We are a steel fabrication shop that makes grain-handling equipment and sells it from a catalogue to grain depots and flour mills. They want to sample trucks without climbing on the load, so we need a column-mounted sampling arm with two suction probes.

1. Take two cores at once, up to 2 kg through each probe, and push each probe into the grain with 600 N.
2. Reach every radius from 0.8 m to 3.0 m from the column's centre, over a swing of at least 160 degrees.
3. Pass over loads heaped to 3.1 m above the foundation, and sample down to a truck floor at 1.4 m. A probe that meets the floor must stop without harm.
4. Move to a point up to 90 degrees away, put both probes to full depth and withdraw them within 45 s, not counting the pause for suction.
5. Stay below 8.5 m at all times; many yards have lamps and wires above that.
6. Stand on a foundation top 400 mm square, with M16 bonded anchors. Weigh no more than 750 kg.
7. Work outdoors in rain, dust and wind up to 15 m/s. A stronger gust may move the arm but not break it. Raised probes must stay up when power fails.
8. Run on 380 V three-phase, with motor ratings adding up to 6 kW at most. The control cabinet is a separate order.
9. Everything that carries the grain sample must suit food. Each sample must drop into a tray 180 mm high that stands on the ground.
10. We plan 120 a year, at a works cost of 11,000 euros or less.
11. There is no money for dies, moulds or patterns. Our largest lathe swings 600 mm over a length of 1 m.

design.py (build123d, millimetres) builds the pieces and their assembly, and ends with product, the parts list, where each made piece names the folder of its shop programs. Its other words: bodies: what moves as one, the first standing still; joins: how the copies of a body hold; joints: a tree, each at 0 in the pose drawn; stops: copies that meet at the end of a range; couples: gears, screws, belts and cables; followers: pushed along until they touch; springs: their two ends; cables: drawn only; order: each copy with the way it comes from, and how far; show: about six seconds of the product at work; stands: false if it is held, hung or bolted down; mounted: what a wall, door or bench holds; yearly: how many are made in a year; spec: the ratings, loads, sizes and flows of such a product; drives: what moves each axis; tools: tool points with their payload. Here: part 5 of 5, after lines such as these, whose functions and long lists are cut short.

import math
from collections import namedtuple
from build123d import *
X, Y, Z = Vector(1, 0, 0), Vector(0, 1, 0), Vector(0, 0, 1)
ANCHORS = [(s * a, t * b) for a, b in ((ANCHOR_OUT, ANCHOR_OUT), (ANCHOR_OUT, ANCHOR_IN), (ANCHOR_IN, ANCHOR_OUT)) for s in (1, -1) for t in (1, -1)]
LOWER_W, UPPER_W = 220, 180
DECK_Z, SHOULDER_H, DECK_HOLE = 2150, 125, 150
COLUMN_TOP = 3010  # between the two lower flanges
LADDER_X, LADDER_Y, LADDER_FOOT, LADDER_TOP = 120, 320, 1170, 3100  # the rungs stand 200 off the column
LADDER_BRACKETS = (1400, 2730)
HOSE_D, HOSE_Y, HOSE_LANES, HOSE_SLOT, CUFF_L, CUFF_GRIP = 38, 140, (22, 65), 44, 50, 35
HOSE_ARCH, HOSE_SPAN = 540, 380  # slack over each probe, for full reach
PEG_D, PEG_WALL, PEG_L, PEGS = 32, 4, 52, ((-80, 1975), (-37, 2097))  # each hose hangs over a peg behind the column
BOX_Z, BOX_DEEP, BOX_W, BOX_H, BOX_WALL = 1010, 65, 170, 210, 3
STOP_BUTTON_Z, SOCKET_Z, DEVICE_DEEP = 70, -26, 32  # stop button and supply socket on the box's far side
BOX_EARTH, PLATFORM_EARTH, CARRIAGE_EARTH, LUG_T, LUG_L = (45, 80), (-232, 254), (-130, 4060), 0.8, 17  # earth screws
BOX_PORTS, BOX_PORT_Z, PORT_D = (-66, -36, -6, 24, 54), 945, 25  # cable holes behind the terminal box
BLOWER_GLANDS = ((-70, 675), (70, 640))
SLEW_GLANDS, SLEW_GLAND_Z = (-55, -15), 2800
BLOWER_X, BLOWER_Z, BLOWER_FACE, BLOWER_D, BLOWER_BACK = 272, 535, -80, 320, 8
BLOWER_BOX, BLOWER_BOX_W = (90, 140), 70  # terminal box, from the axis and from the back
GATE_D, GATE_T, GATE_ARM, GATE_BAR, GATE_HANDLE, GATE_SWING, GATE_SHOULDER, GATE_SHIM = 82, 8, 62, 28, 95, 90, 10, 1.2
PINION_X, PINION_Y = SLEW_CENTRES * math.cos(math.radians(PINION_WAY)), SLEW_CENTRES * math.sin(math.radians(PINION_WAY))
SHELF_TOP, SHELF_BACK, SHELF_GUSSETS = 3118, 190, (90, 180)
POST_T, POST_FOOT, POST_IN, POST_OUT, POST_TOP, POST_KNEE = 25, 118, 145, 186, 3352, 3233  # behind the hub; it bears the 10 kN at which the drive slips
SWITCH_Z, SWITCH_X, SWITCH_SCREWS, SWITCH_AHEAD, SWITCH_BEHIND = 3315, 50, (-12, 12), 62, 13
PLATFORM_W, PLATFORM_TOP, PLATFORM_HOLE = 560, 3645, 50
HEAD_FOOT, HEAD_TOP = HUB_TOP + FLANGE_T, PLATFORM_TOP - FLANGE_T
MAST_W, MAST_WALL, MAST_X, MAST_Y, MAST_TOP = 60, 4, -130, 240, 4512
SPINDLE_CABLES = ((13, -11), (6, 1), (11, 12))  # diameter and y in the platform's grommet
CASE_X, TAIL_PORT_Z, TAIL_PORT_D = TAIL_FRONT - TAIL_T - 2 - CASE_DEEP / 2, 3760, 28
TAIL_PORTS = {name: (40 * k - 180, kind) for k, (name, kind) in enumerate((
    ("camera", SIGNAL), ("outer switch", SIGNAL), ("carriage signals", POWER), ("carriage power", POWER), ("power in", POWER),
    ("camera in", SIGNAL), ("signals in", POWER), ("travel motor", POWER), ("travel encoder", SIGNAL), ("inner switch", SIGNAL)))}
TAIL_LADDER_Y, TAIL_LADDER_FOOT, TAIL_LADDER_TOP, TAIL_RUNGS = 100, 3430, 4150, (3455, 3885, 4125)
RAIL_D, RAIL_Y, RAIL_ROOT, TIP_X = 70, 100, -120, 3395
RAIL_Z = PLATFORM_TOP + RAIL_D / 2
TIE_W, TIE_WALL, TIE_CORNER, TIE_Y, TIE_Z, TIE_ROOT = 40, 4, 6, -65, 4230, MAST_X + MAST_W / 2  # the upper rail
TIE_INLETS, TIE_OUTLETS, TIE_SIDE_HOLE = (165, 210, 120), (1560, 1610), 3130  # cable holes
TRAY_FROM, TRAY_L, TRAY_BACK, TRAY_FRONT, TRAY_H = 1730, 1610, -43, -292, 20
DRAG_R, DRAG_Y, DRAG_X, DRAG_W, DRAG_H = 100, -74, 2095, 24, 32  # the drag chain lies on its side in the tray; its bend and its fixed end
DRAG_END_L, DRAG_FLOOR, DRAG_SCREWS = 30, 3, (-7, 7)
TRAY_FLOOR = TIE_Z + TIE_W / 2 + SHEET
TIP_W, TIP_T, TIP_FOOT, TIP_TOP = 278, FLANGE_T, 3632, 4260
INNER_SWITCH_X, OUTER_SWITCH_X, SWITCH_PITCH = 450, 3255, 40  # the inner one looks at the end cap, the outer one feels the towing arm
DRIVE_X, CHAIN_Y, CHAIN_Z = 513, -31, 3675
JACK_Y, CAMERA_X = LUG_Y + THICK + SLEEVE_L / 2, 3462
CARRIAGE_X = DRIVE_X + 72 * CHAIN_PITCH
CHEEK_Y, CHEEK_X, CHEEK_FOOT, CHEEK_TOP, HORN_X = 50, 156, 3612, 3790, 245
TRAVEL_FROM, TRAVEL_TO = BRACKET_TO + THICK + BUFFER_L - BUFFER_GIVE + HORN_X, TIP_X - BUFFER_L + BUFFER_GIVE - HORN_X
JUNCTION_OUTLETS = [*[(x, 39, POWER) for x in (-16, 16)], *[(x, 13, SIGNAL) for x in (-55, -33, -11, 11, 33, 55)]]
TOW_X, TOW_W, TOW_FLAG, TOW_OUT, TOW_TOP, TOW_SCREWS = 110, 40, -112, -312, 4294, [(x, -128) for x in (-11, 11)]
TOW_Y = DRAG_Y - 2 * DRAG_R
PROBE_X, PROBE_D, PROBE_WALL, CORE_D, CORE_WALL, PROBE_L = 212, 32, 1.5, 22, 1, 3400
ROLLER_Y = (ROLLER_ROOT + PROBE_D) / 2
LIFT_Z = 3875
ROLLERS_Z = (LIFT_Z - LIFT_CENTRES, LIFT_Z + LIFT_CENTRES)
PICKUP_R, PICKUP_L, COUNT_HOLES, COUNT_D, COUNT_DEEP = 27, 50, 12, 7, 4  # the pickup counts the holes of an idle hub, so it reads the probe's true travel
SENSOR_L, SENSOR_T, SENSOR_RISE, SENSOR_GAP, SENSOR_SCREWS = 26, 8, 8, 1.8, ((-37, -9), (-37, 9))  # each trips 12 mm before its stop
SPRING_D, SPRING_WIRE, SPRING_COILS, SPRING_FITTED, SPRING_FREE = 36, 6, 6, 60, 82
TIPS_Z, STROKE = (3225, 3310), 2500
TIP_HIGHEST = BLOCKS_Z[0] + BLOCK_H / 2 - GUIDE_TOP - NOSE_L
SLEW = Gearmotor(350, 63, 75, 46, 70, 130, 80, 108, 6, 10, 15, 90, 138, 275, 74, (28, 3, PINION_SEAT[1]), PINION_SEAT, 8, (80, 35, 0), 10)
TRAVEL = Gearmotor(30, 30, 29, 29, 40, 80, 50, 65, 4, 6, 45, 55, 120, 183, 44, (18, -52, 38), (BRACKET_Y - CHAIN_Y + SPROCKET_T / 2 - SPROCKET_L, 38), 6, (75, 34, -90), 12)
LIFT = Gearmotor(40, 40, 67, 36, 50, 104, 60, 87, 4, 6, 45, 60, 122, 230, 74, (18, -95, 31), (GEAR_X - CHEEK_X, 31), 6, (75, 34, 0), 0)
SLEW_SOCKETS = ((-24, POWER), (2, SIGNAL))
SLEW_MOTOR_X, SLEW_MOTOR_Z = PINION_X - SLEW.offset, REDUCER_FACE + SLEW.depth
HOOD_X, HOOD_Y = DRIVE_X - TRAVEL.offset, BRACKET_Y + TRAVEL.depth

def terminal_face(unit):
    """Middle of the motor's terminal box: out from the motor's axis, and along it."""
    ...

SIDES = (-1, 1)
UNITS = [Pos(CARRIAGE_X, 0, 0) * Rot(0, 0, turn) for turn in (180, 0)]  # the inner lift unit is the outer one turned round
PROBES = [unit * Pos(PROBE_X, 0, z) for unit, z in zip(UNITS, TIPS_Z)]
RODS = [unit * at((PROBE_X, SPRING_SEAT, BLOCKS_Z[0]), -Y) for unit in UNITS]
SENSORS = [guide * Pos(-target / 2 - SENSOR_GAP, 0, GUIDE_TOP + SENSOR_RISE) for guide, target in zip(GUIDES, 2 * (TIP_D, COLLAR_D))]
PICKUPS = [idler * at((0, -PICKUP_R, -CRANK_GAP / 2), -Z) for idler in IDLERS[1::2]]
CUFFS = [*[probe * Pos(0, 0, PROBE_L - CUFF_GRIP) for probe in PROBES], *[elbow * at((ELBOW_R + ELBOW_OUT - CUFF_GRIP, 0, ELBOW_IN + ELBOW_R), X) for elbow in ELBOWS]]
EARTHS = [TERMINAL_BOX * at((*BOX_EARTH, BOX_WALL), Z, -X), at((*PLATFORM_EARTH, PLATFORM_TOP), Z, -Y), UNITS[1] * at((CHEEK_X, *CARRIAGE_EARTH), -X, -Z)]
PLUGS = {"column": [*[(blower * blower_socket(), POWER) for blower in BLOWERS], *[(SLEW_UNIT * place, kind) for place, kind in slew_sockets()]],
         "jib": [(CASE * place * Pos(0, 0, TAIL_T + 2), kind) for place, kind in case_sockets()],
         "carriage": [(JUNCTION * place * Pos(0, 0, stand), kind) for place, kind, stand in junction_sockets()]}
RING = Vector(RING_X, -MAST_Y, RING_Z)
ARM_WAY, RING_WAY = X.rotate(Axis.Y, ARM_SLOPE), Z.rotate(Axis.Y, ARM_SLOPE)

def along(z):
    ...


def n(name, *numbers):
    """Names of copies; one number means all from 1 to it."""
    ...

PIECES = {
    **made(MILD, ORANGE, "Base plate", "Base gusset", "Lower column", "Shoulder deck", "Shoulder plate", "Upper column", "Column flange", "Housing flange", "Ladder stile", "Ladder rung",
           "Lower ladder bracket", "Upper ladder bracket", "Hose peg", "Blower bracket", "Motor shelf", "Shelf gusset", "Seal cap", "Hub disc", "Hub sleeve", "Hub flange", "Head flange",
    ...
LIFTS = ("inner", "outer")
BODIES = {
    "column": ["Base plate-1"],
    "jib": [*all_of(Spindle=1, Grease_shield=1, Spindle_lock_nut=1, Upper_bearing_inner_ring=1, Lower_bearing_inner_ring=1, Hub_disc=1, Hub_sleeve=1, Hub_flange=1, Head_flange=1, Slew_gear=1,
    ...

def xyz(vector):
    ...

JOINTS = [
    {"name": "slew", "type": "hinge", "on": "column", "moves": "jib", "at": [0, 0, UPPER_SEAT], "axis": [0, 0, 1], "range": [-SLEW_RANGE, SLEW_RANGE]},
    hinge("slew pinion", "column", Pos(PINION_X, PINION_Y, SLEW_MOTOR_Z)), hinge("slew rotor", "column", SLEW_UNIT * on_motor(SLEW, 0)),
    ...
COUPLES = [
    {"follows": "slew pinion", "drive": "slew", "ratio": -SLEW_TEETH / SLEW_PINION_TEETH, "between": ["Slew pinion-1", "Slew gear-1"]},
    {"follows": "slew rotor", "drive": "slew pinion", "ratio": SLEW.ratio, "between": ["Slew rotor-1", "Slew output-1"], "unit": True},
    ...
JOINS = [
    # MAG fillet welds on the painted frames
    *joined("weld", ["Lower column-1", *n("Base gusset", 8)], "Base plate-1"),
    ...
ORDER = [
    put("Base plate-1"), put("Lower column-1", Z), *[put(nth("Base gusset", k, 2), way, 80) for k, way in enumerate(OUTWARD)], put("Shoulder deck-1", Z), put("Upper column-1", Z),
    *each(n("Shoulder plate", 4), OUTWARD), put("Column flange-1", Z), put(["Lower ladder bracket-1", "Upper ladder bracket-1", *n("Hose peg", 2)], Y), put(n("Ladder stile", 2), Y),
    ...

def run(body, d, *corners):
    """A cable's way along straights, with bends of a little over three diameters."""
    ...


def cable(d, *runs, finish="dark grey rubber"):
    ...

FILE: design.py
def hose(k):
    """From a probe's head through the mast's ring, down behind the tail, over its peg and into a cyclone."""
    x, top, y, lane, (peg_x, peg_z) = PROBES[k].position.X, TIPS_Z[k] + PROBE_L + CUFF_L - CUFF_GRIP, -MAST_Y + SIDES[1 - k] * (HOSE_D / 2 + 0.5), HOSE_LANES[k], PEGS[k]
    over = ((905, -50, 5130), (680, -160, 4350), (330, -205, 4150)) if k == 0 else ((1170, -65, 5115), (830, -200, 4315), (450, -250, 4085))
    loop = ((-455, -75, 2150), (-345, 90, 1915)) if k == 0 else ((-378, -135, 2170), (-280, 30, 1960))
    bend, inlet, arch = 3.15 * HOSE_D, (CUFFS[k + 2] * along(CUFF_L)).position, (HOSE_SPAN - 120 * (1 - k)) / 2
    centre = RING + ARM_WAY * bend
    crown = [(Vector(centre.X, y, centre.Z) + Vector(bend, 0, 0).rotate(Axis.Y, -turn), Z.rotate(Axis.Y, -turn)) for turn in (35, 75, 115, 150, 180)]
    peg = Vector(peg_x, HOSE_Y, peg_z + (PEG_D + HOSE_D) / 2 - bend)
    hang = [(peg + Vector(bend, 0, 0).rotate(Axis.Y, -turn), -Z.rotate(Axis.Y, -turn)) for turn in (135, 90, 45, 0)]
    slack = [(Vector(x - arch, 0, top + HOSE_ARCH - arch) + Vector(arch, 0, 0).rotate(Axis.Y, -turn), Z.rotate(Axis.Y, -turn)) for turn in (0, 45, 90, 135, 180)]
    drop = inlet.X - SIDES[k] * (bend + 2)
    return cable(HOSE_D, [[f"{LIFTS[k]} probe", xyz(p), xyz(w)] for p, w in (((x, 0, top), Z), *slack)],
                 [["carriage", xyz(over[0]), [-0.18, -0.08, -1]], ["jib", xyz(over[1]), [-0.6, -0.12, -0.8]], ["jib", xyz(over[2]), [-1, -0.08, 0]]],
                 [["jib", xyz(p), xyz(w)] for p, w in crown], [["jib", [crown[-1][0].X, y, TAIL_LADDER_FOOT], [0, 0, -1]]],
                 [["column", xyz(loop[0]), [-0.05, 0.25, -1]], ["column", xyz(loop[1]), [0.75, 0.65, 0]]], [["column", xyz(p), xyz(w)] for p, w in hang],
                 [["column", [lane, HOSE_Y, z], [0, 0, -1]] for z in (LADDER_BRACKETS[0] + 80, LADDER_FOOT - 40)],
                 run("column", HOSE_D, (drop, inlet.Y, 720), (drop, inlet.Y, inlet.Z), inlet), finish="#c9c9ce plastic")


def from_terminals(port, aside=0):
    y = BOX_PORTS[port] + aside
    return (-LOWER_W / 2 - 52, y, BOX_Z + 10), (-LOWER_W / 2 - 52, y, BOX_PORT_Z)


def from_plug(body, k, lead):
    """A plug's end, and a point straight out from it."""
    place, kind = PLUGS[body][k]
    return [(place * along(kind.length + s)).position for s in (0, lead)]


def from_case(name, lead=30):
    return from_plug("jib", list(TAIL_PORTS).index(name), lead)


def column_cables():
    (left, left_z), (right, right_z), device_x = *BLOWER_GLANDS, -LOWER_W / 2 - DEVICE_DEEP
    box_x, box_y, motor_y, lane = SLEW_MOTOR_X - terminal_face(SLEW)[0], PINION_Y - SLEW.reach - 30, BLOWER_FACE - BLOWER_BOX[1], SHELF_BACK + 12
    cables = [cable(11, run("column", 11, *from_terminals(1, -3.5), (-50, BOX_PORTS[1] - 3.5, BOX_PORT_Z), (left, BOX_PORTS[1] - 3.5, left_z), (left, motor_y, left_z),
                            *from_plug("column", 0, 39)[::-1]), finish="light grey rubber"),
              cable(16, run("column", 16, *from_terminals(0), (0, BOX_PORTS[0], BOX_PORT_Z), (right, -40, 800), (right, -40, right_z), (right, -200, right_z), (-5, -235, 470),
                            (-150, -235, 535), (-10, -170, 640), (130, -170, 687), *from_plug("column", 1, 52)[::-1]), finish="light grey rubber"),
              cable(5, run("column", 5, (device_x, BOX_W / 2 - 47, BOX_Z + STOP_BUTTON_Z), (device_x, 10, BOX_Z + STOP_BUTTON_Z), (device_x, 10, BOX_Z + 50))),
              cable(12, run("column", 12, (device_x, BOX_W / 2 - 20, BOX_Z - 30), (device_x, 22, BOX_Z - 30), (device_x, 22, BOX_Z + 10)))]
    for k, (d, aside, x) in enumerate(zip((9, 7), (-4, 5), SLEW_GLANDS)):
        y, (end, bend) = BOX_PORTS[4] + aside, from_plug("column", 2 + k, lane - box_y - SLEW_SOCKETS[k][1].length)
        cables.append(cable(d, run("column", d, *from_terminals(4, aside), (x, y, BOX_PORT_Z), (x, 20, DECK_Z), (x, 20, SLEW_GLAND_Z), (x, 150, SLEW_GLAND_Z), (x, 150, COLUMN_TOP + 20),
                                   (x, lane, SHELF_TOP - 25), (x, lane, end.Z), bend, end)))
    for side, z in zip(SIDES, (SLEW_MOTOR_Z + 32, SLEW_MOTOR_Z + 20)):
        cables.append(cable(5, run("column", 5, (side * SWITCH_X, POST_OUT + SWITCH_BEHIND, SWITCH_Z), (side * SWITCH_X, POST_OUT + 36, SWITCH_Z), (side * SWITCH_X, POST_OUT + 36, z),
                                   (box_x, POST_OUT + 36, z), (box_x, box_y, z))))
    for (d, top), (port, aside), x, name in zip(SPINDLE_CABLES, ((2, 0), (1, 6), (3, 0)), (0, -25, 0), ("power in", "camera in", "signals in")):
        end, bend = from_case(name, 96)
        cables.append(cable(d, run("column", d, *from_terminals(port, aside), (x, BOX_PORTS[port] + aside, BOX_PORT_Z), (x, top, DECK_Z - 600), (0, top, DECK_Z)),
                            run("jib", d, (0, top, HEAD_FOOT), (0, top, PLATFORM_TOP + 25), (0, end.Y, end.Z), end)))
    return cables


def trailing_cable(k, d, name, height, lane, lean):
    """Up into the upper rail, out of it to the tray, round the drag chain's bend and over the tray's lip to the carriage."""
    inlet, outlet, fixed, moving = TIE_INLETS[k], TIE_OUTLETS[k], TRAY_FLOOR + height, TOW_TOP - DRAG_H + height - 1
    wall, slope, riser = TIE_W / 2 - TIE_WALL / 2, math.tan(math.radians(lean)), 50 + 18 * k
    bend_x = TOW_X + DRAG_END_L / 2 + (TRAVEL_TO + CARRIAGE_X) / 2
    loop = [(Vector(bend_x, DRAG_Y - DRAG_R, fixed) + Y.rotate(Axis.Z, -turn) * DRAG_R, X.rotate(Axis.Z, -turn)) for turn in (0, 45, 90, 135, 180)]
    end, bend = from_plug("carriage", 1 - k, 140)
    arch = [((CARRIAGE_X + TOW_X + DRAG_END_L, TOW_Y, moving), -X), ((end.X + 70, TOW_Y, moving), -X), ((end.X + 24, TOW_Y - 14, moving + 20), Vector(-7, -5.5, 5))]
    return cable(d, run("jib", d, *from_case(name, 40), (150 - 14 * k, TIE_Y + 16 * k - 8, TAIL_PORT_Z - 20 - 16 * k), (riser, TIE_Y + 16 * k - 8, 3990),
                        (riser, TIE_Y, TIE_Z - wall - (inlet - riser) / slope), (inlet + (wall + lane) * slope, TIE_Y, TIE_Z + lane),
                        (outlet - (wall - lane) * slope, TIE_Y, TIE_Z + lane), (outlet + (fixed + 2 - TIE_Z - wall) * slope, TIE_Y, fixed + 2),
                        (TRAY_FROM, DRAG_Y, fixed), (DRAG_X + DRAG_END_L, DRAG_Y, fixed)),
                 [["jib", xyz(p), xyz(w)] for p, w in loop], [["carriage", xyz(p), xyz(w)] for p, w in arch],
                 run("carriage", d, (end.X + 10, TOW_Y - 36, moving + 32), (end.X, bend.Y, moving + 32), bend, end)[1:])


def jib_cables():
    cables, low, front = [trailing_cable(0, 12, "carriage power", 21.5, 2, 38), trailing_cable(1, 9, "carriage signals", 10, -8.7, 36)], TIE_Z - TIE_W / 2, TIE_Y - TIE_W / 2
    box_x, box_y, box_z = HOOD_X - TRAVEL.box[0] / 2, HOOD_Y + terminal_face(TRAVEL)[0], CHAIN_Z + TRAVEL.reach + terminal_face(TRAVEL)[1]
    for d, name, y, z in ((9, "travel motor", HOOD_Y - 11, box_z + 15), (6, "travel encoder", HOOD_Y + 8, box_z - 15)):
        x = box_x - 5 * d - 14
        cables.append(cable(d, run("jib", d, *from_case(name, 60), (40, y + 10, TAIL_PORT_Z - 15), (120, y, RAIL_Z + 5), (x, y, RAIL_Z + 5), (x, box_y + 2, z), (box_x, box_y + 2, z))))
    inlet = TIE_INLETS[2]
    rise = lambda name, y, z=4110: (*from_case(name, 60), (146, y, TAIL_PORT_Z - 12), (36, y, 3990), (36, y, z))
    along_rail = lambda y: ((inlet - 40, y, TIE_Z - 58), (inlet + 10, y, TIE_Z - 8), (inlet + 60, y + (y - TIE_Y) * 2.2, TIE_Z - 8), (TIE_SIDE_HOLE - 200, y + (y - TIE_Y) * 2.2, TIE_Z - 8))
    return cables + [
        cable(6, run("jib", 6, *rise("inner switch", TIE_Y + 24), (170, TIE_Y + 24, low - 55), (290, TIE_Y, low - 12), (INNER_SWITCH_X - 33, TIE_Y, low - 12))),
        cable(6, run("jib", 6, *rise("outer switch", TIE_Y - 20, 4125), *along_rail(TIE_Y - 3.5), (TIE_SIDE_HOLE - 80, TIE_Y, TIE_Z + 4), (TIE_SIDE_HOLE - 14, TIE_Y, TIE_Z + 4),
                     (TIE_SIDE_HOLE + 10, front - 11, TIE_Z + 4), (OUTER_SWITCH_X - 33, front - 9, TIE_Z + 4))),
        cable(6, run("jib", 6, *rise("camera", TIE_Y - 28, 4090), *along_rail(TIE_Y + 3.5), (TIE_SIDE_HOLE - 14, TIE_Y, TIE_Z - 4), (TIE_SIDE_HOLE + 10, front - 11, TIE_Z - 4),
                     (TIE_SIDE_HOLE + 65, front - 4, TIE_Z - 17.5), (OUTER_SWITCH_X + 55, front - 4, TIE_Z - 17.5), (TIP_X - 20, front - 4, TIP_TOP + 5), (TIP_X + 36, front - 4, TIP_TOP + 5),
                     (TIP_X + 36, 50, 3850), (TIP_X + 36, 50, TIP_FOOT - 6), (TIP_X - 30, 50, TIP_FOOT - 12), (TIP_X - 12, 50, TIP_FOOT - 62), (CAMERA_X - 15, 50, 3520), (CAMERA_X - 15, 14, 3520)))]


def carriage_cables():
    """From the junction box's plugs to each lift motor with its brake, to each probe's two sensors and to its pickup."""
    cables = []
    for k, (unit, side) in enumerate(zip(UNITS, SIDES)):
        here = lambda *p: (unit * Pos(*p)).position
        start = lambda x, z: (lambda end: (end, Vector(end.X, end.Y, z)))(from_plug("carriage", 2 + [o[0] for o in JUNCTION_OUTLETS].index(side * x), 0)[0])
        box = here(CHEEK_X - LIFT.depth, ROLLER_Y - LIFT.offset - terminal_face(LIFT)[0], LIFT_Z + LIFT.reach + 30)
        power = start(16, box.Z - 36)
        cables.append(cable(9, run("carriage", 9, *power, *[(power[1].X, box.Y, power[1].Z)] * (side < 0), (box.X, box.Y, power[1].Z), box)))
        under = (SENSORS[2 * k] * Pos(-SENSOR_L, 0, SENSOR_T / 2)).position
        top = (SENSORS[2 * k + 1] * Pos(4 - SENSOR_L, -15 * side, SENSOR_T / 2)).position
        cables.append(cable(4, run("carriage", 4, *start(55, 4000), (CARRIAGE_X + side * 92, -100, 4000), (CARRIAGE_X + side * 92, -100, top.Z), (top.X, -100, top.Z), top)))
        cables.append(cable(4, run("carriage", 4, *start(11, 3860), here(11, 0, 3810), here(11, 0, under.Z), under)))
        pickup, lead = (PICKUPS[k] * along(PICKUP_L)).position, start(33, ROLLERS_Z[1] - PICKUP_R)
        cables.append(cable(4, run("carriage", 4, *lead, (lead[1].X, pickup.Y, pickup.Z), pickup)))
    return cables


def earth_wires():
    """From the earth terminal of each box to the steel of its link."""
    ways = {"column": ((40, 30, 2.2), (40, 0, 2.2)), "jib": ((44, 0, 40), (30, 0, 40), (30, 0, 2.2)), "carriage": ((-20, -20, 86), (-20, -20, 72), (40, 0, 72), (40, 0, 2.2))}
    return [cable(3.5, run(body, 3.5, *[(earth * Pos(*p)).position for p in (*way, (LUG_L, 0, 2.2))]), finish="#9bc53d plastic") for earth, (body, way) in zip(EARTHS, ways.items())]


product = {
    "name": "Column-mounted twin-probe grain sampling robot arm",
    "yearly": 120,
    "pieces": PIECES,
    "bodies": BODIES,
    "joins": JOINS,
    "joints": JOINTS,
    "stops": [{"joint": "travel", "at": TRAVEL_FROM - CARRIAGE_X, "between": ["Carriage cheek-1", "Buffer-1"]},
              {"joint": "travel", "at": TRAVEL_TO - CARRIAGE_X, "between": ["Carriage cheek-1", "Buffer-2"]},
              *[{"joint": f"{name} probe", "at": TIP_HIGHEST - drop - TIPS_Z[k], "between": [f"{piece}-{k + 1}", f"Guide plate-{2 * k + i}"]}
                for k, name in enumerate(LIFTS) for drop, piece, i in ((0, "Probe tip", 1), (STROKE, "Probe collar", 2))],
              *[{"joint": f"gate {k}", "at": end, "between": [f"Discharge gate-{k}", f"Gate stop screw-{k}"]} for k in (1, 2) for end in (0, GATE_SWING)]],
    "couples": COUPLES,
    "followers": [{"joint": f"{name} crank", "between": [f"Roller tyre-{2 * k + 5}", f"Probe tube-{k + 1}"], "toward": 1} for k, name in enumerate(LIFTS)],
    "springs": [{"copy": f"Pinch spring-{k + 1}", "from": [f"{name} crank", xyz(RODS[k].position)], "to": ["carriage", xyz((RODS[k] * along(SPRING_FITTED)).position)]}
                for k, name in enumerate(LIFTS)],
    "drives": [{"joint": "slew", "by": ["Slew stator-1", "Slew rotor-1"], "rated": 870, "peak": 990, "speed": 6, "brake": True},
               {"joint": "travel", "by": ["Travel stator-1", "Travel rotor-1"], "rated": 500, "peak": 800, "speed": 187, "brake": False},
               *[{"joint": f"{name} probe", "by": [f"Lift stator-{k + 1}", f"Lift rotor-{k + 1}"], "rated": 600, "peak": 750, "speed": 255, "brake": True} for k, name in enumerate(LIFTS)]],
    "tools": [{"on": f"Probe tip-{k + 1}", "at": xyz((probe * Pos(CORE_D / 2 - 0.5, 0, 0)).position), "payload_kg": 2} for k, probe in enumerate(PROBES)],
    # Supply, from the control cabinet through the socket on the terminal box. The cabinet holds isolator, 25 A fuses, residual-current breaker and a breaker for each motor.
    #   380 V three-phase, 14.2 A, behind the main contactor, which the two NC contacts of the emergency stop drop; the brakes then close. Its key locks it for work on the ladder.
    #   24 V DC, fused at 3 A, for switches, encoders, pickups and camera.
    # Motor cables are screened, signal cables are screened pairs, and those that move are drag-chain grade. Every PTC protector has a pair to its inverter.
    # Blowers, 4.9 A each: a contactor each, 7 x 1.5 mm2 down the column to a plug, with the thermal protector's pair.
    # Slew motor, 1.6 A, and its brake: inverter, limited to 260 N m at the pinion, and brake relay, 7 x 1 mm2 up the column to a plug.
    #   A sudden stop or a storm slips the reducer's torque limiter, at 1200 N m on the jib; the jib then finds its place again at a limit switch.
    #   Its encoder, its PTC and both limit switches: inputs, 4 x 2 x 0.25 mm2 from a plug on the motor's box.
    # Jib: 14 x 0.75 mm2, 12 x 2 x 0.25 mm2 and the camera's Ethernet cable up the hollow spindle, to plugs on the case in the tail box. From its other plugs:
    #   travel motor, 0.8 A: inverter, 4 x 1 mm2 and the PTC's pair; its encoder and both travel limit switches: inputs, a cable each; the camera: Ethernet with power;
    #   12 x 0.75 mm2 and 7 x 2 x 0.25 mm2 through the upper rail and the drag chain, on 8 diameters' radius, to plugs on the carriage's junction box. From its other plugs:
    #   each lift motor, 1 A, and its brake: inverter, limited to 750 N, and brake relay, 6 x 0.75 mm2 and the PTC's pair; the probe's two sensors and its pickup: inputs, a cable each.
    # The pickup gives the probe's depth in steps of 5.5 mm. If it stands while the motor runs, the probe has met the floor or slips, and the lift stops.
    # Slew and travel are blocked until both tip sensors see their probes at the top, and both pickups agree.
    # Each power cable has an earth core; column, jib and carriage have an earth screw each, and the antistatic hoses earth the probes.
    "cables": [hose(0), hose(1), *column_cables(), *jib_cables(), *carriage_cables(), *earth_wires()],
    "order": ORDER,
    "show": [{"move": {"inner probe": 400, "outer probe": 315}, "seconds": 0.7}, {"move": {"slew": -60, "travel": 1300}, "seconds": 1.5},
             {"move": {"inner probe": -1900, "outer probe": -1985}, "seconds": 1.3}, {"move": {"inner probe": 400, "outer probe": 315}, "seconds": 1.3},
             {"move": {"slew": 35, "travel": -300}, "seconds": 1.5}, {"move": {"slew": 0, "travel": 0, "inner probe": 0, "outer probe": 0}, "seconds": 0.9}],
    "stands": False,
    "mounted": ["Base plate-1", *n("Anchor stud", len(ANCHORS))],
    "spec": {"grams": 650000, "volts": 380, "watts": 6000, "use": "outdoor",
             "loads": [{"on": f"Probe tip-{k + 1}", "newtons": 600, "way": [0, 0, 1]} for k in range(len(LIFTS))],
             "flows": [{"of": "air", "in": xyz((probe * along(3)).position), "out": xyz((probe * along(PROBE_L - 3)).position), "bore": CORE_D - 2 * CORE_WALL - 2} for probe in PROBES]},
}
